To: Design
Subject: Kick-off, six-legged dancing toy robot

Our toy-shop customers want a battery floor toy for children from three years up, to sell as a gift. It is a six-legged dancing robot that walks forward and back, turns at the waist and swings its arms to music. The agreed character has a round head with a lit face, winged ears and a crested brow, a barrel body with a lit heart, and a light underneath. Colours are pink, turquoise, white and black.

Targets:
- 200,000 a year, at no more than US$5.50 ex works without cells.
- At most 200 mm tall and 400 g with cells. Everything that moves stays inside a 180 mm circle.
- Runs on AA cells (IEC R6, up to 14.5 x 50.5 mm) at 4.5 V, and draws 2.2 W at most.
- 80 to 110 dance cycles a minute. The waist turns at least 20 degrees in all, and each arm swings at least 30.
- Covers 1 m of smooth indoor floor in a minute, either way.
- Children will hold the legs while it runs and push a fingertip with 10 N. Neither may break it.
- Small trim stays on under a 90 N pull.
- EN 71-1 and EN 62115 apply. The cell compartment opens only with a tool, its screw stays with the toy, and a reversed cell must not make contact.

We are an ordinary toy maker. We have assembly lines, a paint and pad-printing room and our own plastics shop. Nearby firms do die casting, circuit boards, sewing, wire and sheet-metal work, turned and headed parts, rubber, packaging and tooling. Catalogue motors, speakers and fasteners are easy to buy.

The designer's answer:

**What the dance asks of the drive**

1. *Loads.* I estimate 315 g with cells, or 3.1 N. Three feet carry it at a time, about 1 N each. Lifting it with a 3 mm crank takes 3.1 x 3 = 9.3 mN m. Scrubbing feet and joint friction bring the worst of a turn to an estimated 25 to 31 mN m, still to be tested.

2. *One motor for everything.* Separate motors for legs, waist and arms would allow more dances, but they add two motors, two gear trains and two driver channels. The cost target rules that out. One 130-size motor also keeps legs, waist and arms in time without sensors.

3. *A worm first, then two spur stages.* At 11,000 rpm, 80 to 110 cycles need a ratio between 100 and 137. Five spur stages of 2.5:1 give only 98, which is too fast. A single-start worm on 20 teeth, then 12:28 and 12:30, gives 20 x 28/12 x 30/12 = 117, so 94 cycles a minute. The worm also holds the pose when the toy is off. It wastes power: 43 % through the worm and 90 % through each spur stage leave 35 %. The motor's 1 mN m becomes 1 x 117 x 0.35 = 41 mN m, against 31 needed.

**Six legs from two cranks**

4. *Two tripods.* A crank for each leg would need six geared cranks. Instead, three lower links are one acetal spider, and each spider is screwed to a rod on two cranks. The rod carries it round a 6 mm circle, and the two spiders are half a turn apart. Their hubs lie 5.8 mm above and below the links' eyes, so one passes under the other. A finger on each rod runs in a keeper of the gear case and stops the tripod from rolling.

5. *Legs.* Each leg hangs on a 21 mm upper link and on its spider, about 12 mm apart. The tripod also moves sideways to most legs, so its eyes slide along their pins. Their bores are hourglass-shaped and do not cock. The feet are hard ABS, because they must slide: the legs swing only radially. Rubber would grip and raise the torque.

6. *Held legs.* The motor could stall at an estimated 105 mN m, so a clutch sits on the main shaft. A 9 N spring presses 30 degree ramps together at 5.8 mm radius. With friction of 0.1, they lift at 9 x 5.8 x tan 35.7° = 38 mN m. At the top of the 0.6 mm rise the spring gives 13 N, so they pass at 54. Other friction should raise these to about 45 and 65. At 65, the output gear's tooth load is 65/7.5 = 8.7 N, or about 20 MPa on a 2.9 mm face. Moist nylon yields near 40 MPa, so a slip leaves the teeth whole; their fatigue is to be tested.

**A waist that turns freely and drives the arms**

7. *Standing on a pivot.* The body could turn on its waist rim, but at 32 mm radius and friction of 0.1, even the toy's full 3.1 N would cost 10 mN m. On a greased 5 mm pivot above the gear case, with its thrust face at about 3 mm radius, it costs 1. The rim only steadies the body, with 0.8 mm of vertical play.

8. *Waist and arms.* A pin on the upper rod works a nylon slider through a slot that leans 25 degrees. The slider moves 3/cos 25° = 3.3 mm each way. It pushes the body 14.9 mm from the axis, which gives 12.5 degrees each way. Each arm has a 14 mm lever whose pin stands in a fork of the gear case, 22 mm out. Twisting the body therefore raises one arm and lowers the other, about 40 degrees in all, with no further drive parts.

9. *Stops.* The waist stops at 13.5 degrees and the arms at 21.5, just past their strokes. A heel on each upper link meets the waist rim when a leg is forced up.

**Where three cells fit**

10. *In the crown.* Cells low in the torso would make it steadier. But the torso is 32.2 mm in radius inside, and the arm forks reach 23.5 mm. The 8.7 mm left outside them cannot take a 14.5 mm cell, and between forks and gear case a cell would hit them as the body turns. The head takes three side by side in a bay 46 mm wide and 54.8 mm long. The price is a high centre of mass.

11. *Reversed cells.* Ribs beside each plus pad stand 1 mm off the wall, and the pad is 0.3 mm thick. A cell's flat end stops 0.7 mm short, while a plus button passes between the ribs.

12. *Lid.* A front tab and one rear screw hold it. The screw's 2.3 mm thread cannot fall back through the lid's 1.9 mm hole, in which its 1.6 mm neck turns.

**A skin without paint**

13. *Split left and right.* With a front-and-back split, each shoulder bearing would be two half-rings. Drawn sideways, each collar and sleeve is whole. Closing the halves also traps face, tray and switch.

14. *Materials at 200,000 a year.* Injection moulding suits all the plastic pieces, with walls near 1.5 mm and about 1 degree of draft.
- Skin, trim, chassis and feet: ABS coloured in the pellet. It saves painting and takes glue.
- Gears, links, rods, slider, levers and gear case: acetal and nylon, with silicone grease.
- Lights: polystyrene, which is cheap and clear. Light pipes of the tinted face lens fill the black mask's windows, so the face needs no masked paint.
- Leg pins and main shaft: cold-headed C10C steel, nickel plated.
- Cell contacts: stamped DC01 strip, nickel plated, with coil springs crimped on at the minus ends.

15. *Bought parts.* Motor and its capacitor, 27 mm speaker, slide switch, chest LED, gear pins, cable tie and 41 tapping screws.

16. *Leads.* Six pairs plug into the main board in the head. The motor and lamp pairs cross the waist close behind the pivot, where the twist moves them least. They are tied to a post, with slack above it. The lamp pair then lies in a slit hook, clear of the spiders.

**Order of assembly**

1. Press the worm on the motor. Load cranks, clutch, gears and motor into the gear case and close it, with the rods hooked in their keepers. Screw on rods and slider.
2. Screw the gearbox to the chassis and tie the leads.
3. Build the arms round their hands. Fit arms, levers and ears to the body halves.
4. Fit contacts, speaker and board to the tray.
5. Lay the chassis unit, tray, switch, face and chest LED in the left half, and plug in the leads. Close the right half with five screws from one side. Add crest, brow heart, chest lens and bezel.
6. Pin three legs to each spider. Fit the upper tripod first and let it hang 10 mm low, so that the press reaches the other three hips. Then screw both spiders to their rods.
7. Fit lower plate, lamp board and dome with three screws, then cells and lid.

For service, the body opens from the right. Brow heart and chest bezel are glued across the seam and must be prised off first, and the crest unscrewed.

**Check against the brief**

- Height: met, 175 of 200 mm.
- Circle: met, 161 of 180 mm, set by a hand's outer prong.
- Mass: met on the 315 g estimate, which could be a fifth low and still pass 400 g. Weigh the first mouldings.
- Supply: 4.5 V met. The largest cell fits: 14.5 in 14.8 mm, and 50.5 in 54.2 mm with its spring. Power is to be tested; I expect 0.4 A, or 1.8 W. With the legs held it misses 2.2 W: 65/41/2.9 = 0.55 A, or 2.5 W in the motor alone. A softer clutch spring or a current limit must cut that.
- Tempo: to be tested on fresh cells; I expect 94 cycles at 11,000 rpm. Missed on half-used cells: 80 cycles need 9,300 rpm, or about 4 V, which they won't give. The motor needs a faster winding, held back by its driver on fresh cells.
- Waist: to be tested. The drive gives 25 degrees, and play could take nearly 5 of them. If it takes more, the slider's slots must be tighter.
- Arms: to be tested. I expect about 32 degrees even then, if each arm's weight takes up its own play.
- Travel: to be tested. I expect 25 mm a turn, or 2.4 m a minute.
- Held legs: to be tested. On half-used cells the motor stalls near 75 mN m, little above the clutch's 65, another reason for a softer spring. Near dead centre the clutch cannot limit the force, so the spiders' bending must be worked out.
- 10 N at a fingertip: to be tested. At the stop, 10 x 60 / (2 x 6.2) = 48 N on each lug is about 7 MPa. Short of the stop, lever and fork take 600/14 = 43 N until the clutch slips, and near the ends of the stroke it cannot. The slider then takes 43 x 22/14.9 = 63 N. Bending of all three is still to be calculated.
- Trim pull: to be tested on the glued pegs.
- Tool-opened lid and captive screw: met.
- Reversed cell: met, 0.7 mm gap.
- EN 71-1 and EN 62115: to be tested.
- Cost: not costed; parts and assembly must be priced before tooling. One motor, unpainted mouldings and one-piece spiders serve it.

Three weak spots stay open. The feet scrape, so the toy suits only hard floors. Its centre of mass is near 95 mm, while a tripod's edge comes within about 25 mm of the axis, so a knock can topple it: at 150 mm up, 3.1 x 25/150 = 0.5 N is enough. The feet must stand wider, and falls be tested. The torque figures depend on grease, so measure them on run-in samples before release.

design.py (build123d, millimetres) builds the pieces and their assembly, and ends with product, the parts list, where each made piece names the folder of its shop programs. Its other words: bodies: what moves as one, the first standing still; joins: how the copies of a body hold; joints: a tree, each at 0 in the pose drawn; holds_by: the pair that keeps a setting, or hand, or load; loops: pins that close a linkage; couples: gears, screws, belts and cables; cables: drawn only; order: each copy with the way it comes from, and how far; show: about six seconds of the product at work; along: threaded on before the wire is fixed; in_place: wound, tied or threaded where it sits; yearly: how many are made in a year; spec: the ratings, loads, sizes and flows of such a product; drives: what moves each axis; tools: tool points with their payload; balances: it walks, flies, swims or balances. Part 1 of 3:

FILE: design.py
"""Six-legged dancing toy robot. One motor walks it on two tripods, twists the waist and swings both arms."""

import math
from functools import cache
from itertools import accumulate

from build123d import *


def turned(x, y, degrees):
    c, s = math.cos(math.radians(degrees)), math.sin(math.radians(degrees))
    return x * c - y * s, x * s + y * c


# ---------------------------------------------------------------- mouldings and screws
WALL = 1.5
DRAFT = 1.0  # degrees; ribs, bosses and bores take half
SLOPE = math.tan(math.radians(DRAFT))
PLAY = 0.2  # between mouldings
SEAM = 0.05  # each half stands this far off its parting plane
SCREW_D, PILOT_D, CLEAR_D, WELL_D, BOSS_D, TUBE_D = 2.3, 1.9, 2.6, 5.0, 4.8, 7.6
FLANGE_D, FLANGE_T = 8, 0.6  # of the flanged screws
FAR = 200  # beyond every piece

# ---------------------------------------------------------------- head and torso (z from the feet at half lift, face toward -y)
FACE_Y, FACE_Z, FACE_W, FACE_H, FACE_FULL = -34.5, 123.5, 66.5, 42.5, 2.15
HEAD_ROWS = (  # y, half width, bottom, top, fullness
    (FACE_Y, 35, 100.7, 146.5, 2.15), (-33.5, 37, 99.2, 148.5, 2.15), (-30, 38.6, 98.2, 151.7, 2.2), (-20, 40.5, 97.2, 158.7, 2.25),
    (-8, 42, 96.5, 164, 2.3), (6, 42.7, 96.5, 166, 2.35), (20, 41.5, 98.3, 164.3, 2.4), (32, 37.7, 102.7, 158.5, 2.4),
    (41, 31, 108.7, 150.5, 2.35), (47, 20.5, 115, 142, 2.2), (50, 6, 123, 131, 2))
HEAD_MID, HEAD_HALF = (0, 7.75, 131), (42.7, 42.25, 35)
RIDGE_ROWS = ((-27, 19.5, 138, 167, 2.5), (-20, 19, 139, 170, 2.5), (-10, 17.5, 141, 171.7, 2.5), (5, 14.5, 144, 170.2, 2.4), (18, 10.5, 147, 166.5, 2.3), (29, 6, 149, 158.5, 2))
PANEL_LINE, LINE_W, LINE_DEEP = ((28, 150), (28, 108), (52, 108)), 0.6, 0.35  # groove round the back of the head (y, z)
TORSO = ((32.6, 65), (33.5, 76), (33.7, 86), (33.1, 97), (32, 108))  # radius, z
RIM_R, RIM_Z, RIM_TOP, RIM_ROUND = 35.8, 55, 65, 1.3
PIVOT_D, PIVOT_Z, THRUST_D = 5, 111, 7  # the body stands and turns on this greased pivot of the gear case
BEAM_W, BEAM_T, BEAM_H = 11, 1.8, (4, 10)  # the channel that carries it there, and its height at seam and wall
NECK_R, GROOVE_R, GROOVE_Z, GROOVE_H = 31.3, 34.2, 56.4, 2.3  # the greased rim only steadies it on the chassis
WAIST_STOP, STOP_RIB_W = 13.5, 3  # degrees to which the waist can be forced
SHOULDER_Y, SHOULDER_Z, COLLAR_D, COLLAR_X = -2, 92.5, 19, 36.3
JOURNAL_D, SLEEVE_X = 9.9, 29.5  # shoulder bearing
SHOULDER_STOP, LUG_ARC, LUG_R, LUG_X = 21.5, 18, 7.4, 33.3  # degrees to which an arm can be forced; the two lugs that stop it
BODY_SCREWS = ((-26.6, 68.5, 0), (26.6, 68.5, 0), (-15.5, 105.8, 8), (20.9, 105.8, 8), (39.3, 138, 8))  # y, z, and x where tube meets boss
LID_Y, LID_Z, LID_HALF, LID_SCREW_Y, LID_SEAT = -23.3, 150.4, 26, 34, 152
LID_SCREW_L, LID_NECK_D, LID_NECK_L = 10, 1.6, 5.2  # its neck is captive in the lid
LID_PAD_LEAD = 0.5  # the edge of the tray's pad leads the rear contact in
LID_POCKET_D = 2.8  # the screw's thread backs out of the tray into this bore, and stays under the lid's floor
LID_PAD_W, LID_PAD_H = 10, 0.6  # the pad round its hole in the tray
TAB_Z, TAB_W, TAB_T, TAB_L = 162, 6, 1.4, 2.7  # tab at the front of the lid
CHEST_Z, CHEST_W, CHEST_H, CHEST_LED_Y = 84.5, 20, 9, -27  # light window behind the lens
SHELF_X, SHELF_W, SHELF_Z, SHELF_T, SHELF_FLARE = 12.4, 22, 78.3, 2.4, 1.5  # the shelf that the waist slider drives
KNOB_Z, KNOB_W, KNOB_Y, KNOB_TIP, SWITCH_TRAVEL = 123, 6, 44.6, 55, 3
SWITCH_Y, SWITCH_SIZE, SWITCH_LEVER = KNOB_Y - 0.3, (5.7, 5, 11.5), 3  # slide switch
SWITCH_Z = KNOB_Z + SWITCH_TRAVEL / 2

# ---------------------------------------------------------------- face and trim
MASK_BACK, MASK_FRONT, MASK_CURVE, MASK_LIP, MASK_RIM_T, DIFFUSER_T = -31.4, -34.3, 500, 1.2, 1.1, 1.2
EYE_X, EYE_Z, EYE_R, EYE_LINE, EYE_GAP, LASH_W, PIPE_PLAY = 14.6, 127.1, 6.7, 1.6, 1.6, 1.3, 0.07
PUPILS = ((-1.7, 1.4, 3), (2.1, -1.3, 2.1))  # outward, up, diameter
LASHES = (((4.3, 3.7), (5.9, 5.3), (6.3, 7.3)), ((5.4, 2), (8, 2.7), (9.3, 4.3)))
MOUTH = ((0, 0), (0.5, 0.17), (0.9, 0.55), (1, 0.93), (0.55, 0.93), (0, 0.88))
MOUTH_W, MOUTH_H, MOUTH_Z = 5.6, 5.9, 109.4
HEART = ((0, 0), (0.16, 0.04), (0.52, 0.22), (0.86, 0.47), (1, 0.69), (0.87, 0.91), (0.52, 1), (0.18, 0.95), (0, 0.89))  # one side, tip to cleft
PLUMP_HEART = ((0, 0), (0.18, 0.04), (0.6, 0.22), (0.92, 0.47), (1, 0.68), (0.88, 0.89), (0.5, 1), (0.16, 0.975), (0, 0.95))
SHIELD = ((0, 0), (0.1, 0.025), (0.44, 0.15), (0.8, 0.36), (1, 0.6), (0.88, 0.8), (0.55, 0.935), (0.25, 0.985), (0, 1))
CREST_W, CREST_H, CREST_Z, CREST_BACK = 43, 32, 136.5, LID_Y - PLAY
CREST_ROWS = ((-21, 1.01), (-27, 1), (-32, 0.98), (-35.5, 0.91), (-38, 0.7), (-39.3, 0.42), (-39.9, 0.1))  # y, share of the outline
CREST_SCREW, EYE_T = (-32, 157.2), 1.8  # y, z; the eye on each body half that the screw passes
BROW_W, BROW_H, BROW_Z, BROW_Y, BROW_PEGS = 22.8, 18.8, 144.2, -42, (148.5, 158)
BEZEL_W, BEZEL_H, BEZEL_Z, BEZEL_HIGH, BEZEL_PEGS = 37.4, 31, 66.7, 2.4, (69.1, 92.9)
LENS_W, LENS_H, LENS_Z, LENS_Y, LENS_CURVE, PRISM = 31.2, 22.6, 71.4, -38.6, 24, 2.5
TRIM_PEG_D = 2.2
EAR_Y, EAR_Z, EAR_FOOT, EAR_TOP, EAR_SCREW, EAR_PEG = 2.5, 133, 37, 52.5, -4.5, 2
EAR = ((0, -15), (7, -12.8), (11.3, -5), (12.7, 5), (10.8, 12), (5.5, 14.7), (0, 15))  # one side of the boss
WING_FOOT, EAR_ROUND = 42.5, 5
FEATHERS = (  # top x, and outline about the ear's centre, back and up
    (48.3, ((2, 2), (14, 2), (26, 6), (32.5, 14), (34, 22), (30, 26.3), (24, 25), (17, 19), (8, 13.5), (1, 9))),
    (49.2, ((3, -5), (15, -6.5), (26, -4), (32.5, 2), (34.7, 8.5), (31, 11.7), (24, 9), (14, 5), (4, 3))),
    (50, ((2, -10), (11, -13), (19.5, -12.5), (25, -8.5), (25.7, -3.5), (20, -1.5), (11, -2), (3, -4))))
EAR_HEART_W, EAR_HEART_H, EAR_HEART_Z, EAR_HEART_TOP = 15.6, 18.5, -10.2, 55.8

# ---------------------------------------------------------------- battery bay and boards
CELL_D, CELL_L, CELL_PITCH, CELL_Z = 14.3, 50.3, 15.8, 141  # IEC R6 (AA)
BAY_Y, BAY_FLOOR, DIVIDER_T, DECK_Z = (-23.5, 31.3), 133.8, 1, 148
BAY_HALF = (3 * CELL_PITCH - DIVIDER_T) / 2
BAYS = ((-CELL_PITCH, 0), (0, 1), (CELL_PITCH, 0))  # x, and whether the cell's minus end is at the rear
TRAY_UNDER, DECK_HALF, DECK_KEY_Y, LID_PAD_Z = BAY_FLOOR - WALL, 34.5, -2, DECK_Z + LID_PAD_H
STRIP, PAD_W, BARB, BRIDGE_H, TAG_W, TAG_L = 0.3, 6.4, 0.25, 2.5, 3, 5  # contacts
CONTACT_TOP, CONTACT_BOTTOM = 6.8, BAY_FLOOR - CELL_Z
GUARD_W, GUARD_OUT, GUARD_TOP = 1.2, 1, 4  # a rib on each side holds a pad, and keeps a reversed cell off it
COIL_D, COIL_WIRE, COIL_TURNS, COIL_FREE = 4.6, 0.4, 3, 7.4  # 2.8 N on the shortest cell and 4.3 N on the longest; no set when pressed solid
COIL_L = BAY_Y[1] - BAY_Y[0] - CELL_L - 2 * STRIP
CLAW_W, CLAW_H, CLAW_REACH, CLAW_BEND, CLAW_GAP = 1.6, 1.6, 1.75, 0.3, 0.5  # two claws are crimped into the end of each coil
SIGN_L, SIGN_W, SIGN_DEEP, SIGN_IN = 5, 1, 0.3, 7  # plus and minus on the floor of each bay
BOARD_W, BOARD_L, BOARD_T, BOARD_Y, BOARD_Z = 54, 25, 1.6, -11, 126.9  # main board
BOARD_SCREWS = ((-22, 0), (22, 0))
FACE_LED_Y, LIGHT_NOTCH = 1, ((2, -4.5), (14, -BOARD_L / 2))  # the face LED lies level, and shines forward through a notch to the eyes
SOCKETS = {name: 7.6 * (2.5 - k) for k, name in enumerate(("battery", "switch", "motor", "dome", "speaker", "chest"))}  # they open to the rear
SOCKET_Y, SOCKET_DROP, PLUG_L = 6.3, 2.4, 8
LAMP_SOCKET_R, LAMP_SOCKET_AT = 6.6, 240  # the lamp board's socket opens outward, between two of its spokes
GRILLE, GRILLE_D, GRILLE_PITCH = (22, 126.5), 2, 3.1  # sound holes behind each wing (y, z)
SPEAKER_D, SPEAKER_H, SPEAKER_Y, SPEAKER_SCREW_X, CLAMP_T = 27, 5, 18, 18.5, 2

# ---------------------------------------------------------------- arms (about the shoulder, forearm toward -y)
ARM_X = 44  # plane of the arm's seam
BARREL_D, BARREL_OUT, CAP_D, CAP_OUT = 19.6, 5.2, 10.5, 6.4
BARREL_IN = COLLAR_X + 0.3 - ARM_X
UPPER_ARM, ELBOW_BEND, UPPER_ARM_D = 17, 24, 9.4
ELBOW = (0, -UPPER_ARM * math.cos(math.radians(ELBOW_BEND)), -UPPER_ARM * math.sin(math.radians(ELBOW_BEND)))
FOREARM = ((5.7, 1.2), (7.6, 5), (10.1, 10.5), (12.2, 16), (13.2, 21.5), (12.8, 25.5), (11.8, 28.5))  # radius, from the elbow
WRIST, FOREARM_LINES, ARM_SCREW = FOREARM[-1][1], ((12.2, 16), (13.2, 22)), 11
HAND_D, HAND_FLANGE_D, HAND_FLANGE_T, HAND_SUNK = 20.2, 22, 1.2, 2.9
HAND_STEPS, SPIKE_D, SPIKE_L, PRONG_D, PRONG_L, PRONG_R = ((HAND_D, 2.2), (15, 5.5), (10.5, 8.5)), 6.2, 15, 4.3, 15.5, 7.2
KEY_W, LEVER_T, LEVER_FLOOR, LEVER_L, LEVER_PIN_D, LEVER_NOSE = 6.8, 3, 1.2, 14, 5, 3  # arm lever
LEVER_X, LEVER_LEAN = SLEEVE_X - PLAY - LEVER_T, math.degrees(math.asin(-SHOULDER_Y / LEVER_L))  # its pin stands over the waist's axis

# ---------------------------------------------------------------- legs (x outward from the foot, z up from its tip)
LEGS = 6
LEG_FRONT = ((-20, 56), (-11, 55.7), (-5, 55.1), (0.6, 52.7), (4.7, 47), (7.4, 39), (8.9, 29.5), (9.3, 20), (9, 14), (7.8, 8.2), (5.4, 3.5), (2, -1))
LEG_BACK = ((-11.6, 57), (-9, 52.4), (-17.8, 50.3), (-16.8, 39), (-13, 27.7), (-8.7, 17), (-6.8, 7), (-4.5, 2.8))
LEG_FLANK = ((5.6, -4), (7.5, 5), (9.2, 12), (10, 20), (10.9, 35), (11.2, 46), (11, 58))  # half width at the back, z
LEG_TAPER, LEG_CROWN, LEG_WALL, LEG_ROUND = 3.5, (4.2, 2.2), 1.5, 2.8  # degrees of each flank; fall of hood and shin 9 mm to the side
LEG_GROOVE, GROOVE_TILT, CHEVRONS = 18.3, 10, (11.8, 6.6)
TOE_NOTCH = ((1.2, 2.7), (2.9, 3.2), (4.1, 4.3), (5.3, 3.2), (7, 2.7))  # on each side of the toe (y, z)
LEG_SHIELD, SHIELD_FIELD = ((5.7, 47), (6.1, 35.5), (1.6, 25)), ((4.1, 45.4), (4.5, 35.8), (0.5, 26.8))  # the raised frame, outside and inside (y, z)
HIP, UPPER_L, KNEE, SHIN = (27.5, 49), 21, (-8, 48), (-4, 36.5)  # the hip's radius and z in the chassis; knee and shin pins in the leg
LINK_W, LINK_H, RAIL_T, CHEEK_T = 9.8, 5, 2.2, 1.9
HEEL = ((5.2, 2), (5.4, 4.5), (7, 4.5), (9.5, 2))  # meets the waist rim when a leg is forced up 13 degrees, and so spares the spider
FORK_HALF = LINK_W / 2 + PLAY + CHEEK_T
PIN_D, PIN_L, PIN_HEAD_D, PIN_HEAD_H, PIN_RUN, PIN_GRIP, PIN_MOUTH = 2, 2 * FORK_HALF, 3, 0.6, 2.2, 0.03, 2.5
FOOT_D, FOOT_H, FOOT_CURVE = 10.2, 2.6, 10  # the foot is the carrier's own tip: hard, so that it shuffles
CARRIER_FRONT = ((-3.6, 50.3), (2.1, 33), (2.1, FOOT_H))
CARRIER_BACK = ((-3.4, FOOT_H), (-4.5, 20), (-10, 33), (-11, 50.3))
LEG_SCREW_Z, LEG_PEG_Z = 25, 14

# ---------------------------------------------------------------- spiders: each carries the lower links of three legs
SPIDER_R, SPIDER_Z, SPOKE_W = 52.6, 35.5, 4  # the eyes at mid stroke
EYE_W, EYE_BORE, EYE_MOUTH = 3.2, 2.3, 4  # hourglass eyes tilt 9 degrees, so they slide on their greased pins without cocking
HUB_STEP, RAMP = 5.8, (16.5, 27)  # one hub passes under the other
BAR_W, STEM_AT, STEM_W, LIP_T, LIP_H = 5.2, (10.3, 6.7), 4.8, 1.4, 2.5  # the cross bar, and the rod's stem that is screwed to it
STEM_SCREW_D, STEM_SCREW_L, STEM_PILOT_D, STEM_CLEAR_D = 2.6, 12, 2.1, 2.9

# ---------------------------------------------------------------- chassis and lamp
PLATE_Z, BOWL, SLOT_TOP = 52.6, ((24.5, 52.6), (19.5, 37)), 47.5  # underside of the deck; radius, z of the bowl
DECK_TOP = PLATE_Z + 1.6
PAD_Z = DECK_TOP + 0.3  # the gearbox stands on four pads
POSTS, POST_R, POST_D, POST_END, POST_TOP = (-30, 90, 210), 18.7, 4.7, 22, 42
RING_R, RING_IN, RING_Z, RING_TOP, SOCKET_D, SOCKET_TOP = 18.3, 14.6, 15.5, 21, 7.4, 27
LAMP_R, LAMP_T, LAMP_Z, LAMP_SPOKE = 10.5, 1.2, 19.5, 5.4  # the lamp board lies between plate and dome
DOME_R, DOME_Z, DOME_SEAT, DOME_T, DOME_FACETS = 16, 10.2, LAMP_Z - LAMP_T, 1.3, 20
HOOK_X, HOOK_D, HOOK_SLIT = 15.15, 2, 1  # the lamp's leads are laid into it from the side, and kept off the spiders

# ---------------------------------------------------------------- drive (shafts along x; their places are y, z)
MODULE, BACKLASH, SHIFT = 0.5, 0.06, 0.3
WHEEL_TEETH, PINION_A, GEAR_B, PINION_B, OUTPUT_TEETH = 20, 12, 28, 12, 30  # 20 x 28/12 x 30/12 = 117 : 1
CRANK_Z, THROW, CRANK_TEETH, CRANK_PIN_D, CRANK_JOURNAL_D, CRANK_BODY_D = 57.5, 3, 28, 4.8, 11, 11.8
CRANK_Y = MODULE * CRANK_TEETH * math.sin(math.radians(45))  # at this angle the clutch gear keeps both cranks in step
CRANKS, MAIN_SHAFT = ((-CRANK_Y, CRANK_Z), (CRANK_Y, CRANK_Z)), (0, CRANK_Z + CRANK_Y)
SHAFT_B = tuple(a + b for a, b in zip(MAIN_SHAFT, turned(MODULE * (PINION_B + OUTPUT_TEETH) / 2, 0, 158)))
SHAFT_A = tuple(a + b for a, b in zip(SHAFT_B, turned(MODULE * (PINION_A + GEAR_B) / 2, 0, 106)))
CRANK_X, CLUTCH_X, OUTPUT_X, LAY_X, WHEEL_X = (-6, -3.1), (-6, -2.6), (-2.6, 0.8), (-2.1, 1.7, 4.5), (-1.25, 1.25, 4.8)  # faces of the gears
WORM_D, WORM_L, WORM_RUN_OUT, WORM_LEAD = 6, 7.5, 1.2, math.pi * MODULE
MOTOR_D, MOTOR_FLATS, MOTOR_L, MOTOR_BOSS_D, MOTOR_SHAFT_D, MOTOR_SHAFT_L, TAG_X = 20.4, 15.4, 25.1, 6.15, 2, 11.8, 6.8  # 130 size
WORM_GAP, WORM_REACH = MOTOR_SHAFT_L - WORM_L + 0.3, 8.4  # from the motor's face to the worm, and to its wheel
MOTOR_AT = (SHAFT_A[0] + WORM_REACH, SHAFT_A[1] + (WORM_D + MODULE * WHEEL_TEETH) / 2)  # middle of its front face
SHAFT_D, SHAFT_L, SHAFT_HEAD_D, SHAFT_HEAD_H, SHAFT_TOP = 3, 12.8, 5.8, 1.1, 5.3
CLUTCH_R, CLUTCH_TEETH, CLUTCH_RISE, CLUTCH_RAMP = (3.7, 5.8), 7, 0.6, 30
SPRING_D, SPRING_WIRE, SPRING_COILS, SPRING_X, SPRING_FREE = 5.6, 0.7, 3, -0.6, 7.2  # 9 N; the greased clutch lifts at 45 and slips at 65 mN m
GEAR_PIN_L = 14
CASE_X, CASE_BOTTOM, CASE_TOP, CASE_BACK = MOTOR_FLATS / 2, CRANK_Z - 9.6, MOTOR_AT[1] + MOTOR_D / 2 + WALL + 0.05, MOTOR_AT[0] + MOTOR_L + WALL + 0.1
CASE = ((-20, CASE_BOTTOM), (20, CASE_BOTTOM), (20, 72), (CASE_BACK, 77), (CASE_BACK, CASE_TOP), (-17.5, CASE_TOP), (-20, 92))
CASE_SCREWS, CASE_EARS, CASE_EAR_R, CASE_EAR_T = ((0, CASE_BOTTOM + 2.9), (13.2, 72), (-12, CASE_TOP - 3.7)), (30, 150, 210, 330), 26.5, 2
FORK_X, FORK_T, FORK_W, FORK_GAP, FORK_TOP = 22, 3, 15, 5.7, 108.5  # holds the pin of an arm lever
TIE_Y, TIE_POST_D, TIE_Z, TIE_W, TIE_REACH = 13, 3, 105.5, 2.5, 2.4  # the leads that cross the waist are tied here
PORTAL_HALF, PORTAL_X, PORTAL_T = 9.9, 4.5, 1.6  # carries the waist's pivot
ROD_X, ROD_T, ROD_H, ROD_PIN_D, ROD_PILOT = CASE_X + PLAY / 2, 3, 8.8, 6, 7.8
FINGER = ((6.5, 61), (3.9, 65), (3.9, 70), (3, 77.5))  # half width, z; it runs in a keeper of the case, so that the tripod cannot roll
KEEPER_Z, KEEPER_H, KEEPER_T, KEEPER_HALF, KEEPER_X = 73.5, 3, 2.2, 7.3, CASE_X + ROD_T + PLAY
SLIDER_X, SLIDER_T, SLIDER_TOP, SLOT_LEAN, WAIST_PIN_D = 14.9, 3, 76.5, 25, 5  # its middle plane; the leaning slot sets the waist ahead of the step
STUD_Y, STUD_Z, STUD_D = 11, 69.5, 5  # the slider runs on two studs
SLIDE = THROW / math.cos(math.radians(SLOT_LEAN))

CRANK_AT = 270  # degrees about x: the left crank pins are at the bottom, so legs 1, 3 and 5 carry it


# ================================================================ outlines and solids that several pieces share
UP, DOWN = (0, 0, 1), (0, 0, -1)
CUT, KEEP = Mode.SUBTRACT, Mode.INTERSECT
AWAY = Plane((0, 0, 0), x_dir=(-1, 0, 0), z_dir=(0, 1, 0))  # for shapes turned about z, starting on the -x side


def around(radius, azimuths):
    """Places on a circle; azimuth 0 is straight ahead, 90 the robot's left."""
    return [turned(0, -radius, a) for a in azimuths]


def bearing(a, b):
    return math.degrees(math.atan2(b[1] - a[1], b[0] - a[0]))


def apex(a, from_a, b, from_b):
    """The point at these distances from a and b, to the right of the line from a to b."""
    span = math.dist(a, b)
    x, y = turned(from_a, 0, bearing(a, b) - math.degrees(math.acos((from_a ** 2 + span ** 2 - from_b ** 2) / (2 * from_a * span))))
    return a[0] + x, a[1] + y


def evenly(rows, count):
    """Rows at even steps, on curves that pass through the given rows and never overshoot them."""
    steps = [math.dist(a[:4], b[:4]) for a, b in zip(rows, rows[1:])]
    starts = [0, *accumulate(steps)]
    rates = [[(v - u) / h for u, v in zip(a, b)] for a, b, h in zip(rows, rows[1:], steps)]
    slopes = [rates[0], *([2 * p * q / (p + q) if p * q > 0 else 0 for p, q in zip(a, b)] for a, b in zip(rates, rates[1:])), rates[-1]]
    out = []
    for i in range(count):
        s = starts[-1] * i / (count - 1)
        k = max(j for j in range(len(steps)) if starts[j] <= s)
        t, h = (s - starts[k]) / steps[k], steps[k]
        out.append([(1 + 2 * t) * (1 - t) ** 2 * a + t * (1 - t) ** 2 * h * p + t * t * (3 - 2 * t) * b + t * t * (t - 1) * h * q
                    for a, b, p, q in zip(rows[k], rows[k + 1], slopes[k], slopes[k + 1])])
    return out


def front(y):
    """The plane at y, seen from the front: x to the right, z up."""
    return Plane((0, y, 0), x_dir=(1, 0, 0), z_dir=(0, -1, 0))


def side(x):
    """The plane at x, seen from the robot's left: y to the right, z up."""
    return Plane((x, 0, 0), x_dir=(0, 1, 0), z_dir=(1, 0, 0))


def level(z):
    return Plane.XY.offset(z)


def loop(points, plane=Plane.XY):
    """A smooth closed outline through the points."""
    spots = [plane.from_local_coords(p) for p in points]
    way = (spots[1] - spots[-1]) * (2 / 3) - (spots[2] - spots[-2]) / 12
    return Wire([Edge.make_spline([*spots, spots[0]], [way, way], parameters=list(range(len(spots) + 1)), scale=False)])


def polygon(points, plane=Plane.XY):
    return Wire.make_polygon([plane.from_local_coords(p) for p in points])


def both_sides(one_side, width=2.0, height=1.0, z=0.0):
    """The points of an outline that is the same left and right, starting at its widest place on the -x side."""
    points = [(x * width / 2, z + y * height) for x, y in (*one_side, *((-x, y) for x, y in one_side[-2:0:-1]))]
    first = points.index(min(points))
    return points[first:] + points[:first]


def oval(half_w, bottom, top, fullness):
    """The points of an oval: fullness 2 is an ellipse, more is squarer."""
    ways = [turned(-1, 0, 18 * k) for k in range(20)]
    reach = [(abs(c) ** fullness + abs(s) ** fullness) ** (-1 / fullness) for c, s in ways]
    return [(half_w * c * r, (bottom + top) / 2 + (top - bottom) / 2 * s * r) for (c, s), r in zip(ways, reach)]


def shrunk(points, inset=0.0, share=1.0, about=None):
    """An outline brought in by inset on every side, then scaled to a share of its size."""
    xs, ys = zip(*points)
    w, h = (max(xs) - min(xs)) / 2, (max(ys) - min(ys)) / 2
    cx, cy = min(xs) + w, min(ys) + h
    ax, ay = about or (cx, cy)
    return [(ax + (cx + (x - cx) * (1 - inset / w) - ax) * share, ay + (cy + (y - cy) * (1 - inset / h) - ay) * share) for x, y in points]


def paralleled(points, inset):
    """An anticlockwise outline with each point moved inward, square to the outline."""
    ways = [turned(inset, 0, bearing(a, b) + 90) for a, b in zip(points[-1:] + points[:-1], points[1:] + points[:1])]
    return [(x + u, y + v) for (x, y), (u, v) in zip(points, ways)]


def prism(outline, way):
    return Solid.extrude(Face(outline), way)


def tapered(points, plane, length, inset):
    """A smooth outline drawn along the plane's normal, and brought in by inset at the far end."""
    return Solid.make_loft([loop(points, plane), loop(shrunk(points, inset), plane.offset(length))], ruled=True)


def cushion(points, plane, height, edge, flat=0.3):
    """A drafted pad whose top is rounded over the last `edge` of its height, in to a flat of that share."""
    skirt = 1 - 6 * SLOPE * (height - edge) / min(max(v) - min(v) for v in zip(*points))
    cap = [loop(shrunk(points, share=skirt + (flat - skirt) * inward), plane.offset(height - edge * down)) for down, inward in ((1, 0), (0.55, 0.16), (0.17, 0.53), (0, 1))]
    return Solid.make_loft([loop(points, plane), cap[0]], ruled=True) + Solid.make_loft(cap)


def block(x0, x1, y0, y1, z0, z1):
    return Solid.make_box(abs(x1 - x0), abs(y1 - y0), abs(z1 - z0), Plane((min(x0, x1), min(y0, y1), min(z0, z1))))


def rib(plane, u0, u1, v0, v1, length, slope=SLOPE / 2):
    """A rectangle on the plane, drawn along its normal; it narrows by the slope."""
    corners = lambda e: ((u0 + e, v0 + e), (u1 - e, v0 + e), (u1 - e, v1 - e), (u0 + e, v1 - e))
    near, far = ([p.from_local_coords(c) for c in corners(e)] for p, e in ((plane, 0), (plane.offset(length), slope * abs(length))))
    sides = [(near[k - 1], near[k], far[k], far[k - 1]) for k in range(4)]
    return Solid(Shell([Face(Wire.make_polygon(face)) for face in (near, far, *sides)])).fix()


def peg(at, way, length, d, slope=SLOPE / 2):
    """A round peg, boss or hole, d across at its start; it narrows by the slope."""
    plane = Plane(at, z_dir=way)
    return Solid.make_cone(d / 2, d / 2 - slope * length, length, plane) if slope else Solid.make_cylinder(d / 2, length, plane)


def boss(tip, way, length, d=BOSS_D):
    """A boss that is d across at its tip, and grows toward its root."""
    return peg(tip, way, length, d, -SLOPE / 2)


def pilot(at, way, depth, d=PILOT_D):
    """The hole for a tapping screw, with its lead-in."""
    return spun([(0, -0.01), (d / 2 + 0.35, -0.01), (d / 2, 0.4), (d / 2 - 0.6 * SLOPE * depth, depth), (0, depth)], along(at, way))


def mouth(at, way, d, bore):
    """A 90 degree lead-in, d across, to a bore."""
    return Solid.make_cone(d / 2 + 0.1, bore / 2 - 0.1, (d - bore) / 2 + 0.2, Plane(at, z_dir=way).offset(-0.1))


def shoulder_sectors(x0, x1, radius, arc):
    """Two sectors about the shoulder's axis, fore and aft, each reaching so many degrees up and down."""
    wedges = [prism(polygon([(0, 0), turned(2 * radius, 0, a - arc), turned(2 * radius, 0, a + arc)], side(x0)), (x1 - x0, 0, 0)) for a in (0, 180)]
    return [wedge & peg((x0, 0, 0), (1, 0, 0), x1 - x0, 2 * radius, -SLOPE) for wedge in wedges]


def along(at, way):
    """The plane for a shape that is turned about the line from `at` along `way`."""
    square = Plane(at, z_dir=way)
    return Plane(at, x_dir=square.x_dir, z_dir=square.x_dir.cross(square.z_dir))


def spun(points, plane=Plane.XZ):
    """A turned shape from its (radius, height) corners; a list among them is a smooth run."""
    runs = [[plane.from_local_coords(p) for p in (run if isinstance(run, list) else [run])] for run in points]
    edges = [Edge.make_spline(run) for run in runs if len(run) > 1]
    edges += [Edge.make_line(a[-1], b[0]) for a, b in zip(runs, runs[1:] + runs[:1]) if (a[-1] - b[0]).length > 1e-6]
    return Solid.revolve(Face(Wire(edges)), 360, Axis(plane.origin, plane.y_dir))


def half_space(sign=1, start=SEAM):
    return block(sign * start, sign * FAR, -FAR, FAR, -FAR, FAR)


def toothed(teeth, shift, z0, z1):
    """An involute spur gear about z, with a tooth on +x."""
    pitch, angle = MODULE * teeth / 2, math.radians(20)
    base, tip, root = pitch * math.cos(angle), pitch + MODULE * (1 + shift), pitch - MODULE * (1.25 - shift)
    involute = lambda a: math.tan(a) - a
    half = lambda r: math.degrees((MODULE * (math.pi / 2 + 2 * shift * math.tan(angle)) - BACKLASH) / (2 * pitch) + involute(angle) - involute(math.acos(min(base / r, 1))))
    radii, edges = (root, max(pitch - MODULE / 4, (root + tip) / 2), tip), []
    for k in range(teeth):
        spot = lambda r, a: (*turned(r, 0, 360 * k / teeth + a), z0)
        edges += [Edge.make_three_point_arc(*(spot(r, s * half(r)) for r in radii)) for s in (-1, 1)]
        edges += [Edge.make_line(spot(tip, -half(tip)), spot(tip, half(tip))), Edge.make_line(spot(root, half(root)), spot(root, 360 / teeth - half(root)))]
    return prism(Wire(edges), (0, 0, z1 - z0))


# ================================================================ the skin
@cache
def head_form(inset=0.0):
    (_, y_mid, z_mid), (kx, ky, kz) = HEAD_MID, (1 - inset / half for half in HEAD_HALF)
    return Solid.make_loft([loop(oval(w * kx, z_mid + (z0 - z_mid) * kz, z_mid + (z1 - z_mid) * kz, n), front(y_mid + (y - y_mid) * ky))
                            for y, w, z0, z1, n in evenly(HEAD_ROWS, 24)])


@cache
def ridge_form(inset=0.0):
    return Solid.make_loft([loop(oval(w - inset, z0 + inset, z1 - inset, n), front(y - inset / 2)) for y, w, z0, z1, n in evenly(RIDGE_ROWS, 8)])


@cache
def torso_form(inset=0.0):
    """The barrel on its waist rim. The room inside has the groove for the chassis, and is open below."""
    barrel, top = [(r - inset, z) for r, z in TORSO], (0, TORSO[-1][1])
    if inset == WALL:
        top_z, lean = GROOVE_Z + GROOVE_H, 0.35  # the groove's faces lean, for draft
        steps = [(NECK_R, RIM_Z - 5), (NECK_R, GROOVE_Z - lean), (GROOVE_R, GROOVE_Z), (GROOVE_R, top_z), (NECK_R, top_z + lean),
                 (NECK_R, top_z + WALL + 0.2), (GROOVE_R, top_z + WALL + 0.2 + lean), (GROOVE_R, RIM_TOP - WALL - lean), (barrel[0][0], RIM_TOP - WALL)]
        return spun([(0, RIM_Z - 5), *steps, barrel, top], AWAY)
    r, low, high, e = RIM_R - inset, RIM_Z + inset / 2, RIM_TOP - inset, RIM_ROUND - inset
    corner = lambda z, angles: [(r - e + e * math.cos(math.radians(a)), z + e * math.sin(math.radians(a))) for a in angles]
    return spun([(0, low - 2), corner(low + e, (-86, -45, 0)), corner(high - e - 0.2, (0, 45, 85)), barrel, top], AWAY)


def face_form(grow, y0, y1):
    """The face's oval, larger by grow all round, from y0 back to y1."""
    return prism(loop(oval(FACE_W / 2 + grow, FACE_Z - FACE_H / 2 - grow, FACE_Z + FACE_H / 2 + grow, FACE_FULL), front(y0)), (0, y1 - y0, 0))


def lid_opening():
    """Half of the opening that the battery lid fills."""
    return rib(side(-1), LID_Y - 0.35, FAR, LID_Z - 0.35, FAR, LID_HALF + 1.15)


@cache
def crest_form(inset=0.0):
    outline, rows = both_sides(SHIELD, CREST_W, CREST_H, CREST_Z), evenly([(y, share * CREST_W / 2) for y, share in CREST_ROWS], 12)
    return Solid.make_loft([loop(shrunk(outline, inset, 2 * w / CREST_W, (0, BROW_Z + BROW_H / 2)), front(y + inset)) for y, w in rows])


def ear_outline(inset=0.0):
    return [(EAR_Y - y, EAR_Z + z) for y, z in shrunk(both_sides(EAR), inset)]


@cache
def ear_forms(inset=0.0):
    """The left ear's boss and its three feathers."""
    hub = cushion(ear_outline(inset), side(WING_FOOT), EAR_TOP - WING_FOOT - inset, EAR_ROUND - inset, 0.68)
    hub += tapered(ear_outline(inset), side(WING_FOOT), EAR_FOOT - WING_FOOT - inset, 0.25 - 0.3 * inset)
    feathers = [cushion(paralleled([(EAR_Y + y, EAR_Z + z) for y, z in outline], inset), side(WING_FOOT - inset), top - WING_FOOT, 2.4 - inset / 2, 0.5) for top, outline in FEATHERS]
    return hub, feathers


FOREARM_PLANE = Plane(ELBOW, x_dir=(1, 0, 0), z_dir=DOWN)  # the forearm's profile lies in it


@cache
def arm_form(inset=0.0):
    """Shoulder barrel, ringed upper arm and forearm in one. The room inside ends short of the wrist."""
    r, e, out = BARREL_D / 2 - inset, 3.2 - inset, BARREL_OUT - inset
    rounded = [(r - 0.1 - e + e * math.cos(math.radians(a)), out - e + e * math.sin(math.radians(a))) for a in (0, 30, 60, 90)]
    cap = [] if inset else [(CAP_D / 2, out), [(CAP_D / 2 - 0.1, out + 0.5), (CAP_D / 2 - 0.7, CAP_OUT - 0.3), (CAP_D / 2 - 2.5, CAP_OUT)]]
    barrel = spun([(0, BARREL_IN + inset), (r - 0.6, BARREL_IN + inset), (r - 0.15, BARREL_IN + inset + 0.5), (r, 0), rounded, *cap, (0, out if inset else CAP_OUT)],
                  Plane((0, 0, 0), x_dir=(0, 1, 0), z_dir=DOWN))
    n, reach = UPPER_ARM_D / 2 - inset, Vector(ELBOW).normalized()
    ring = [] if inset else [(n, 11.2), [(n + 0.1, 11.3), (n + 0.8, 12.6), (n + 0.1, 13.9)], (n, 14)]
    upper = spun([(0, 5), (n - 0.4, 5), *ring, (n, UPPER_ARM), (0, UPPER_ARM)], Plane((0, 0, 0), x_dir=(1, 0, 0), z_dir=Vector(1, 0, 0).cross(reach)))
    joint = [(0, inset - 4.6), (3.8 - 0.7 * inset, 0.75 * inset - 3.2)]
    wall = [(radius - inset * (1.15 if at < 12 else 1), at) for radius, at in FOREARM]
    if inset:
        wall = [*wall[:-2], (wall[-2][0], WRIST - HAND_SUNK - 1.6)]
    forearm = spun([joint[0], (1.5, joint[0][1]), [joint[1], *wall], (0, wall[-1][1] + (0 if inset else 0.7))], FOREARM_PLANE)
    return barrel.fuse(upper, forearm)


def leg_crown(inset=0.0):
    """The leg's front and hood, which fall away to both sides."""
    path, sections, steps = Edge.make_spline(list(LEG_FRONT)), [], 14
    for y in (-12, 0, 12):
        points = []
        for k in range(steps + 1):
            p, t = path @ (k / steps), path % (k / steps)
            depth = inset + (LEG_CROWN[1] + (LEG_CROWN[0] - LEG_CROWN[1]) * (max(p.Y, 0) / LEG_FRONT[0][1]) ** 4) * (y / 9) ** 2
            points.append(Vector(p.X + t.Y * depth, y, p.Y - t.X * depth))
        back = [points[-1], Vector(-6, y, -6), Vector(-24, y, -6), Vector(-24, y, points[0].Z), points[0]]
        sections.append(Wire([Edge.make_spline(points, parameters=list(range(steps + 1))), *(Edge.make_line(a, b) for a, b in zip(back, back[1:]))]))
    return Solid.make_loft(sections)


def leg_flanks(inset=0.0):
    sections = []
    for x in (-19, 12):
        less = inset + (x + 17) * math.tan(math.radians(LEG_TAPER))
        left, right = ([Vector(x, s * (w - less), z) for w, z in LEG_FLANK] for s in (1, -1))
        curves = [Edge.make_spline(run, parameters=[z for _, z in LEG_FLANK]) for run in (left, right)]
        sections.append(Wire([curves[0], Edge.make_line(left[-1], right[-1]), curves[1], Edge.make_line(right[0], left[0])]))
    return Solid.make_loft(sections, ruled=True)


@cache
def leg_form(inset=0.0):
    form = (leg_crown(inset) & leg_flanks(inset)).solid()
    return form.fillet(LEG_ROUND - inset, form.edges().sort_by(SortBy.LENGTH)[-2:])


def leg_profile(shift=0.0):
    """All that lies in front of the leg shell's open back."""
    with BuildSketch(front(15)) as profile:
        Polygon(*((x + shift, z) for x, z in LEG_BACK), (15, LEG_BACK[-1][1]), (15, LEG_BACK[0][1]), align=None)
        fillet([v for v in profile.vertices() if v.X < shift - 4 and v.Y < LEG_BACK[1][1] - 1], 3.5)
    return extrude(profile.sketch, 30, dir=(0, -1, 0), mode=Mode.PRIVATE)


# ================================================================ head and torso
def pivot_beam():
    """A channel from the wall of the head to the waist's pivot."""
    sections = []
    for x, high in zip((SEAM, HEAD_HALF[0]), BEAM_H):
        e = x * SLOPE / 2
        half = [(BEAM_W / 2 + e, -e), (BEAM_W / 2 + e, high), (BEAM_W / 2 - WALL - e, high), (BEAM_W / 2 - WALL - e, BEAM_T + e)]
        sections.append(polygon([(y, PIVOT_Z + z) for y, z in (*half, *((-y, z) for y, z in half[::-1]))], side(x)))
    return Solid.make_loft(sections, ruled=True)


def stop_pockets(wall=0.0):
    """The pockets in a collar in which the arm's lugs swing."""
    return [Pos(0, SHOULDER_Y, SHOULDER_Z) * sector
            for sector in shoulder_sectors(LUG_X - PLAY - wall, COLLAR_X + 1 - wall, LUG_R + 0.25 + wall, SHOULDER_STOP + LUG_ARC + math.degrees(wall / LUG_R))]


def body_features():
    """Ribs, seats and sleeves inside a body half."""
    (w, deep, high), under = SWITCH_SIZE, DECK_Z - WALL - 0.05
    back, grow, lens, rim = SWITCH_Y - deep - 0.1, -SLOPE / 2, MASK_BACK + DIFFUSER_T, FACE_H / 2 + MASK_LIP + 0.8
    return [
        rib(side(SEAM), CHEST_LED_Y - 2.2, CHEST_LED_Y + 1.2, CHEST_Z - 3.2, CHEST_Z + 3.2, 24, grow),  # holds the chest LED
        pivot_beam(),
        rib(side(NECK_R + 0.1), -STOP_RIB_W / 2, STOP_RIB_W / 2, GROOVE_Z - 0.6, GROOVE_Z + GROOVE_H + 0.6, 4, 0),  # stops the waist
        rib(side(BAY_HALF + 3), -13, 24, under - 1.3, under - 0.05, 15, grow),  # carries the tray
        rib(side(BAY_HALF + 6), -10, 20, DECK_Z + PLAY, DECK_Z + PLAY + WALL, 12, grow),  # and holds it while the body is open
        rib(side(DECK_HALF - 3), DECK_KEY_Y - 0.7, DECK_KEY_Y + 0.7, under - 0.5, DECK_Z + 9, 9),  # keys the tray
        *(rib(side(SEAM), back - 1.4, SWITCH_Y - 0.3, z - 0.65, z + 0.65, 34, grow) for z in (SWITCH_Z - high / 2 - 0.75, SWITCH_Z + high / 2 + 0.75)),
        rib(side(1.6), back - 1.3, back, SWITCH_Z - high / 2 - 0.5, SWITCH_Z + high / 2 + 0.5, 33, grow),
        rib(side(w / 2 + 0.1), back - 0.5, SWITCH_Y - 0.3, SWITCH_Z - 0.7, SWITCH_Z + 0.7, 30, grow),
        *(rib(side(SEAM), KNOB_Y + 1.4, 52, z - 0.65, z + 0.65, 20, grow) for z in (SWITCH_Z - 2.4, SWITCH_Z + 2.4)),  # the knob slides on them
        rib(side(SEAM), FACE_Y + 1.3, MASK_BACK - MASK_RIM_T - 0.2, HEAD_ROWS[2][2] - 1, LID_Z + 5, 40, grow),  # the lip in front of the face mask
        rib(side(SEAM), lens + 0.3, lens + 1.65, HEAD_ROWS[2][2] - 1, LID_Z + 5, 40, grow),  # backs the face lens
        *(rib(side(SEAM), FACE_Y + 1, lens + 0.8, z - 0.65, z + 0.65, 40, grow) for z in (FACE_Z - rim, FACE_Z, FACE_Z + rim)),  # centre it
        tapered(ear_outline(-PLAY - 1.2), side(EAR_FOOT - WALL), 9, -0.3)]


def body_openings():
    """Windows and holes through the wall of a body half, at the seam."""
    slot = (KNOB_W + SWITCH_TRAVEL) / 2 + 0.4
    return [
        face_form(0, FACE_Y - 2, MASK_BACK + DIFFUSER_T + 2.5),
        face_form(MASK_LIP + PLAY, FACE_Y, MASK_BACK + 2) & rib(side(-1), MASK_BACK - MASK_RIM_T - 0.45, MASK_BACK + DIFFUSER_T + 0.4, 0, FAR, 40, 0.55 * SLOPE),
        rib(side(-1), -40, CHEST_LED_Y - 2.6, CHEST_Z - CHEST_H / 2, CHEST_Z + CHEST_H / 2, CHEST_W / 2 + 1, SLOPE),
        block(-1, KNOB_W / 2 + PLAY, KNOB_Y + 1, 60, SWITCH_Z - slot, SWITCH_Z + slot),
        block(-1, TAB_W / 2 + PLAY, CREST_BACK - TAB_L - 0.3, LID_Y, TAB_Z - 0.1, TAB_Z + TAB_T + 0.1),
        *(peg((0, -40, z), (0, 1, 0), 9.6, TRIM_PEG_D + 0.1, 0) for z in BEZEL_PEGS),
        peg((0, CHEST_LED_Y - 3, CHEST_Z), (0, 1, 0), 5, 3.2, 0), peg((0, CHEST_LED_Y - 1.1, CHEST_Z), (0, 1, 0), 1.2, 4, 0)]


def panel_line():
    with BuildSketch(side(-1)) as band:
        with BuildLine() as path:
            FilletPolyline(*PANEL_LINE, radius=7)
        trace(line_width=LINE_W)
    return extrude(band.sketch, 50, dir=(1, 0, 0), mode=Mode.PRIVATE) - head_form(LINE_DEEP)


@cache
def body_clip():
    """Ends ribs and bosses inside the wall."""
    return (head_form(WALL / 2) + torso_form(WALL / 2)) & half_space(1, -1)

@cache
def body_shell():
    """What both body halves have, drawn on the left."""
    shoulder, (y, z) = (SHOULDER_Y, SHOULDER_Z), CREST_SCREW
    spigot = rib(side(-1), CREST_BACK - WALL - 0.1, CREST_BACK + 1, LID_Z - 2, FAR, CREST_W, -SLOPE / 2)
    with BuildPart() as shell:
        add([head_form(), torso_form(), boss((COLLAR_X, *shoulder), (-1, 0, 0), 12, COLLAR_D)])
        add(crest_form(WALL + 0.1) & spigot)  # spigot for the crest
        add(rib(side(-EYE_T), y - 3.8, CREST_BACK - 0.5, z - 3.8, z + 3.8, 2 * EYE_T, 0))
        add(half_space(), mode=KEEP)
        add(rib(side(0), -FAR, FACE_Y + 0.02, 97, LID_Z - 1, 45, -0.55 * SLOPE), mode=CUT)  # draft on the flat round the face
        add([head_form(WALL), torso_form(WALL), boss((COLLAR_X - WALL, *shoulder), (-1, 0, 0), 12, COLLAR_D - 2 * WALL)], mode=CUT)
        add([feature & body_clip() & half_space() for feature in body_features()])
        add(boss((SLEEVE_X, *shoulder), (1, 0, 0), COLLAR_X - SLEEVE_X - 0.5, JOURNAL_D + 2.9))
        add(stop_pockets(1.4))
        add([boss((SLEEVE_X - 1, *shoulder), (1, 0, 0), 9, JOURNAL_D + 0.25), *stop_pockets(), peg((0, 0, PIVOT_Z - 1), UP, BEAM_T + 2, PIVOT_D + PLAY, 0)], mode=CUT)
        add([*body_openings(), lid_opening(), peg((-1, y, z), (1, 0, 0), EYE_T + 2, BOSS_D + 0.3, 0)], mode=CUT)
        add(tapered(ear_outline(-PLAY), side(EAR_FOOT), 9, -0.3), mode=CUT)
        add([peg((EAR_FOOT + 1, EAR_Y, EAR_Z + EAR_SCREW), (-1, 0, 0), 4, CLEAR_D, 0), panel_line()], mode=CUT)
        with BuildSketch(side(EAR_FOOT - 2)):
            with Locations(GRILLE):
                with GridLocations(GRILLE_PITCH, GRILLE_PITCH, 3, 3):
                    Circle(GRILLE_D / 2)
        extrude(amount=8, mode=CUT)
    return shell.part


def make_body_left():
    with BuildPart() as half:
        add(body_shell())
        for y, z, x in BODY_SCREWS:
            add(boss((x, y, z), (1, 0, 0), 40) & body_clip())
            add(pilot((x, y, z), (1, 0, 0), 30) & (head_form(WALL) if z > SHOULDER_Z else torso_form(WALL)), mode=CUT)
    return half.part


def body_wells():
    """The screw wells of the right half, drawn on the left."""
    return [boss((WALL - x, y, z), (1, 0, 0), 55, WELL_D) for y, z, x in BODY_SCREWS]


def make_body_right():
    with BuildPart() as half:
        add(body_shell())
        for y, z, x in BODY_SCREWS:  # each tube's tip takes the boss of the other half
            tube = boss((-x - 1, y, z), (1, 0, 0), 50, TUBE_D)
            add([tube & body_clip(), *([tube & half_space(-1, -1)] if x else [])])
            add([peg((-x, y, z), (-1, 0, 0), 2, BOSS_D + 0.25, 0), peg((-x - 1, y, z), (1, 0, 0), 4, CLEAR_D, 0)], mode=CUT)
            add(mouth((-x - 1, y, z), (1, 0, 0), BOSS_D + 1.05, BOSS_D + 0.25), mode=CUT)
        add(body_wells(), mode=CUT)
        add(rib(side(SHELF_X), -SHELF_W / 2, SHELF_W / 2, SHELF_Z - SHELF_T / 2, SHELF_Z + SHELF_T / 2, 25, -SLOPE / 2) & body_clip())
        notch = WAIST_PIN_D / 2 + 0.14
        add(rib(side(SHELF_X), -notch, notch, SHELF_Z - SHELF_T, SHELF_Z + SHELF_T, SLIDER_X + notch + 0.8 - SHELF_X), mode=CUT)
        flare = [(SHELF_X - 1, notch + SHELF_FLARE + 1), (SHELF_X + SHELF_FLARE + 0.5, notch - 0.5)]  # finds the slider's pin
        add(prism(polygon([*flare, *((x, -y) for x, y in flare[::-1])], level(SHELF_Z - SHELF_T)), (0, 0, 2 * SHELF_T)), mode=CUT)
        mirror(about=Plane.YZ, mode=Mode.REPLACE)
    return half.part


def make_battery_lid():
    with BuildPart() as lid:
        add([head_form(), ridge_form()])
        add(rib(level(LID_Z), -LID_HALF, LID_HALF, LID_Y, FAR, 30, SLOPE * 0.6), mode=KEEP)
        add([head_form(WALL), ridge_form(WALL)], mode=CUT)
        inside = head_form(WALL / 2) + ridge_form(WALL / 2)
        add(prism(polygon([(LID_Y + 0.1, TAB_Z), (LID_Y + 1.4, TAB_Z), (LID_Y + 1.6, TAB_Z + 10), (LID_Y + 0.3, TAB_Z + 10)], side(-TAB_W / 2 - 1)), (TAB_W + 2, 0, 0)) & inside)
        add(block(-TAB_W / 2, TAB_W / 2, LID_Y - TAB_L, LID_Y + 1, TAB_Z, TAB_Z + TAB_T))
        for y in (-12, 18):  # keep the cells down
            add(rib(level(CELL_Z + CELL_D / 2 + 0.4), -19, 19, y - 0.45, y + 0.45, 26, -SLOPE / 2) & inside)
        foot, high = (0, LID_SCREW_Y, LID_PAD_Z), LID_SEAT - WALL - LID_PAD_Z  # it stands on the tray's pad
        add([boss((0, LID_SCREW_Y, LID_SEAT - WALL), UP, 12, TUBE_D) & inside, boss(foot, UP, high)])
        add(peg(foot, UP, high, LID_POCKET_D), mode=CUT)
        add([boss((0, LID_SCREW_Y, LID_SEAT), UP, 12, WELL_D), peg((0, LID_SCREW_Y, LID_SEAT + 1), DOWN, 4, PILOT_D, 0)], mode=CUT)  # narrower than the screw's thread
    return lid.part


def make_battery_tray():
    (y0, y1), depth, thread_z = BAY_Y, DECK_Z - BAY_FLOOR, LID_SEAT - LID_NECK_L
    with BuildPart() as tray:
        add(rib(level(TRAY_UNDER), -BAY_HALF - WALL, BAY_HALF + WALL, y0 - WALL, y1 + WALL, depth + WALL, -SLOPE / 2))
        add(block(-DECK_HALF, DECK_HALF, y0 - 1, FAR, DECK_Z - WALL, DECK_Z))
        add(head_form(WALL + PLAY), mode=KEEP)
        add(peg((0, LID_SCREW_Y, thread_z), DOWN, LID_SCREW_L - LID_NECK_L, BOSS_D))
        with BuildSketch(level(DECK_Z)):
            with Locations((0, y1)):
                SlotCenterToCenter(2 * (LID_SCREW_Y - y1), LID_PAD_W, rotation=90)
        extrude(amount=LID_PAD_H)
        add(rib(level(BAY_FLOOR), -BAY_HALF, BAY_HALF, y0, y1, depth + 5, -SLOPE / 2), mode=CUT)
        chamfer(tray.edges().group_by(Axis.Z)[-1].sort_by(Axis.Y)[0], LID_PAD_LEAD)
        for s in (1, -1):
            x = s * CELL_PITCH / 2
            add(rib(level(BAY_FLOOR), x - DIVIDER_T / 2, x + DIVIDER_T / 2, y0 - 0.5, y1 + 0.5, 10))
            add(block(s * (DECK_HALF - 3 - PLAY), s * FAR, DECK_KEY_Y - 0.9, DECK_KEY_Y + 0.9, DECK_Z - 2, FAR), mode=CUT)
        for x, minus_end in BAYS:
            for end, (y, inward) in enumerate(((y0, 1), (y1, -1))):
                add([rib(level(BAY_FLOOR), *sorted((x + s * PAD_W / 2, x + s * (PAD_W / 2 + GUARD_W))), *sorted((y - 0.5 * inward, y + GUARD_OUT * inward)), CELL_Z + GUARD_TOP - BAY_FLOOR)
                     for s in (1, -1)])
                with BuildSketch(level(BAY_FLOOR)):
                    with Locations((x, y + SIGN_IN * inward)):
                        Rectangle(SIGN_L, SIGN_W)
                        if end != minus_end:
                            Rectangle(SIGN_W, SIGN_L)
                extrude(amount=-SIGN_DEEP, mode=CUT)
        for x, y in ((-CELL_PITCH, y0 + 0.5), (CELL_PITCH, y1 - 0.5)):  # slots for the solder tags
            add(block(x - TAG_W / 2 - PLAY, x + TAG_W / 2 + PLAY, y - 0.5, y + 0.5, TRAY_UNDER - 1, BAY_FLOOR), mode=CUT)
        add([peg((0, LID_SCREW_Y, LID_PAD_Z), DOWN, LID_PAD_Z - thread_z, LID_POCKET_D), pilot((0, LID_SCREW_Y, thread_z), DOWN, 7)], mode=CUT)
        with BuildSketch(level(TRAY_UNDER)):  # seat of the speaker
            with Locations((0, SPEAKER_Y)):
                Circle(SPEAKER_D / 2 + 1.3)
                Circle(SPEAKER_D / 2 + 0.15, mode=CUT)
            with Locations((0, y1 - 0.8)):
                Rectangle(FAR, FAR, align=(Align.CENTER, Align.MIN), mode=CUT)
            with Locations(Location((0, SPEAKER_Y), -50)):  # gap for its leads
                Rectangle(SPEAKER_D, 6, align=(Align.MIN, Align.CENTER), mode=CUT)
        extrude(amount=-(SPEAKER_H - 0.5), taper=DRAFT)
        tips = [(x, BOARD_Y + y, BOARD_Z) for x, y in BOARD_SCREWS] + [(s * SPEAKER_SCREW_X, SPEAKER_Y, TRAY_UNDER - SPEAKER_H) for s in (1, -1)]
        for tip in tips:
            add(boss(tip, UP, TRAY_UNDER - tip[2]))
            add(pilot(tip, UP, TRAY_UNDER - tip[2] + 0.6), mode=CUT)
    return tray.part


def make_speaker_clamp():
    with BuildPart() as clamp:
        with BuildSketch():
            Circle(SPEAKER_D / 2 + 1)
            SlotCenterToCenter(2 * SPEAKER_SCREW_X, 6.4)
            with PolarLocations(6.6, 4, start_angle=45):
                Circle(4, mode=CUT)
            with GridLocations(2 * SPEAKER_SCREW_X, 0, 2, 1):
                Circle(CLEAR_D / 2, mode=CUT)
        extrude(amount=-CLAMP_T)
    return clamp.part


def make_switch_knob():
    with BuildPart() as knob:
        with BuildSketch(front(0)):
            RectangleRounded(KNOB_W + 3, KNOB_W + 2 * SWITCH_TRAVEL + 1.4, 1)
        extrude(amount=-1.2)
        with BuildSketch(front(1.2)):
            RectangleRounded(KNOB_W, KNOB_W, 0.8)
        extrude(amount=-(KNOB_TIP - KNOB_Y - 1.2), taper=DRAFT / 2)
        chamfer(knob.faces().sort_by(Axis.Y)[-1].edges(), 0.5)
        half = SWITCH_LEVER / 2 + 0.1
        add(rib(front(0), -half, half, -half, half, -(KNOB_TIP - KNOB_Y - WALL)), mode=CUT)
    return knob.part


def contact_outline(bays, tag):
    """A pad for each of so many bays, about the first cell's axis, and the bridge over them; a barb on each edge bites into a rib of the tray."""
    half, under = PAD_W / 2 - 0.25, CONTACT_TOP - BRIDGE_H
    edge = lambda x, s: [(x + s * half, CONTACT_BOTTOM), (x + s * half, -5), (x + s * (PAD_W / 2 + BARB), -3.2), (x + s * (PAD_W / 2 + BARB), -2.5), (x + s * half, -2.2)]
    last = (bays - 1) * CELL_PITCH
    arch = [*edge(0, 1), (half, under), (last - half, under), *edge(last, -1)[::-1]] if bays > 1 else []
    foot = [(-TAG_W / 2, CONTACT_BOTTOM), (-TAG_W / 2, CONTACT_BOTTOM - TAG_L), (TAG_W / 2, CONTACT_BOTTOM - TAG_L), (TAG_W / 2, CONTACT_BOTTOM)]
    return [*edge(last, 1), (last + half, CONTACT_TOP), (-half, CONTACT_TOP), *edge(0, -1)[::-1], *(foot if tag else []), *arch]


CLAW_ROOT, CLAW_K = CLAW_REACH - CLAW_BEND - STRIP, 0.38
CLAW_ARC = math.pi / 2 * (CLAW_BEND + CLAW_K * STRIP)
CLAW_END = CLAW_ROOT + CLAW_ARC + CLAW_H - CLAW_BEND - STRIP  # in the flat
TAG_HOLE = (0, CONTACT_BOTTOM - TAG_L + 1.4, 1.2)


def contact(bays, coil_at=None, tag=False):
    """A stamped cell contact; at a cell's minus end it carries a coil."""
    with BuildPart() as plate:
        with BuildSketch():
            Polygon(*contact_outline(bays, tag), align=None)
            if tag:
                with Locations(TAG_HOLE[:2]):
                    Circle(TAG_HOLE[2] / 2, mode=CUT)
            if coil_at is not None:
                with Locations(Location((coil_at, CLAW_ROOT), 0), Location((coil_at, -CLAW_ROOT), 180)):
                    Rectangle(CLAW_W + 2 * CLAW_GAP, CLAW_END + CLAW_GAP - CLAW_ROOT, align=(Align.CENTER, Align.MIN), mode=CUT)
        extrude(amount=STRIP)
        if coil_at is not None:
            with BuildSketch(side(coil_at)):
                with Locations((0, CLAW_H)):
                    RectangleRounded(2 * CLAW_REACH, 2 * CLAW_H, CLAW_BEND + STRIP)
                    RectangleRounded(2 * (CLAW_REACH - STRIP), 2 * (CLAW_H - STRIP), CLAW_BEND, mode=CUT)
                    Rectangle(FAR, FAR, align=(Align.CENTER, Align.MIN), mode=CUT)
            extrude(amount=CLAW_W / 2, both=True)
    return plate.part


def coil(d, wire_d, length):
    with BuildPart() as spring:
        with BuildSketch():
            Circle(d / 2)
            Circle(d / 2 - wire_d, mode=CUT)
        extrude(amount=length)
    return spring.part


def make_cell_spring():
    return coil(COIL_D, COIL_WIRE, COIL_L)


def make_rear_bridge_contact():
    return contact(2, CELL_PITCH)


def make_front_bridge_contact():
    return contact(2, 0)


def make_minus_contact():
    return contact(1, 0, tag=True)


def make_plus_contact():
    return contact(1, tag=True)


# ================================================================ face and trim
def visor(inset=0.0):
    """The gentle dome of the face."""
    dome = [(r, MASK_FRONT + inset + r * r / (2 * MASK_CURVE)) for r in (2, 14, 28, 42)]
    return spun([(0, MASK_BACK + 1), (0, MASK_FRONT + inset), dome, (42, MASK_BACK + 1)], along((0, 0, FACE_Z), (0, 1, 0)))


def face_lights(inset=0.0):
    """Eyes and mouth, drawn forward from the back of the mask."""
    with BuildSketch(front(MASK_BACK + 0.5)) as lights:
        with Locations((EYE_X, EYE_Z)):
            Circle(EYE_R - inset)
            Circle(EYE_R - EYE_LINE + inset, mode=CUT)
            Rectangle(2 * EYE_R + 1, EYE_GAP + 2 * inset, mode=CUT)
        for x, z, d in PUPILS:
            with Locations((EYE_X + x, EYE_Z + z)):
                Circle(d / 2 - inset)
        for lash in LASHES:
            SlotArc(Edge.make_three_point_arc(*((EYE_X + x, EYE_Z + z) for x, z in lash)), LASH_W - 2 * inset)
        mirror(about=Plane.YZ)
        add(Face(loop(paralleled(both_sides(MOUTH, MOUTH_W, MOUTH_H, MOUTH_Z), inset))))
    return extrude(lights.sketch, 6, dir=(0, -1, 0), mode=Mode.PRIVATE)


def make_face_mask():
    with BuildPart() as mask:
        add(face_form(MASK_LIP, MASK_BACK - MASK_RIM_T, MASK_BACK))
        add(face_form(-PLAY, FACE_Y - 1, MASK_BACK - 0.5) & visor())
        add([face_form(-PLAY - WALL, FACE_Y - 1, MASK_BACK + 0.5) & visor(WALL), face_lights()], mode=CUT)
    return mask.part
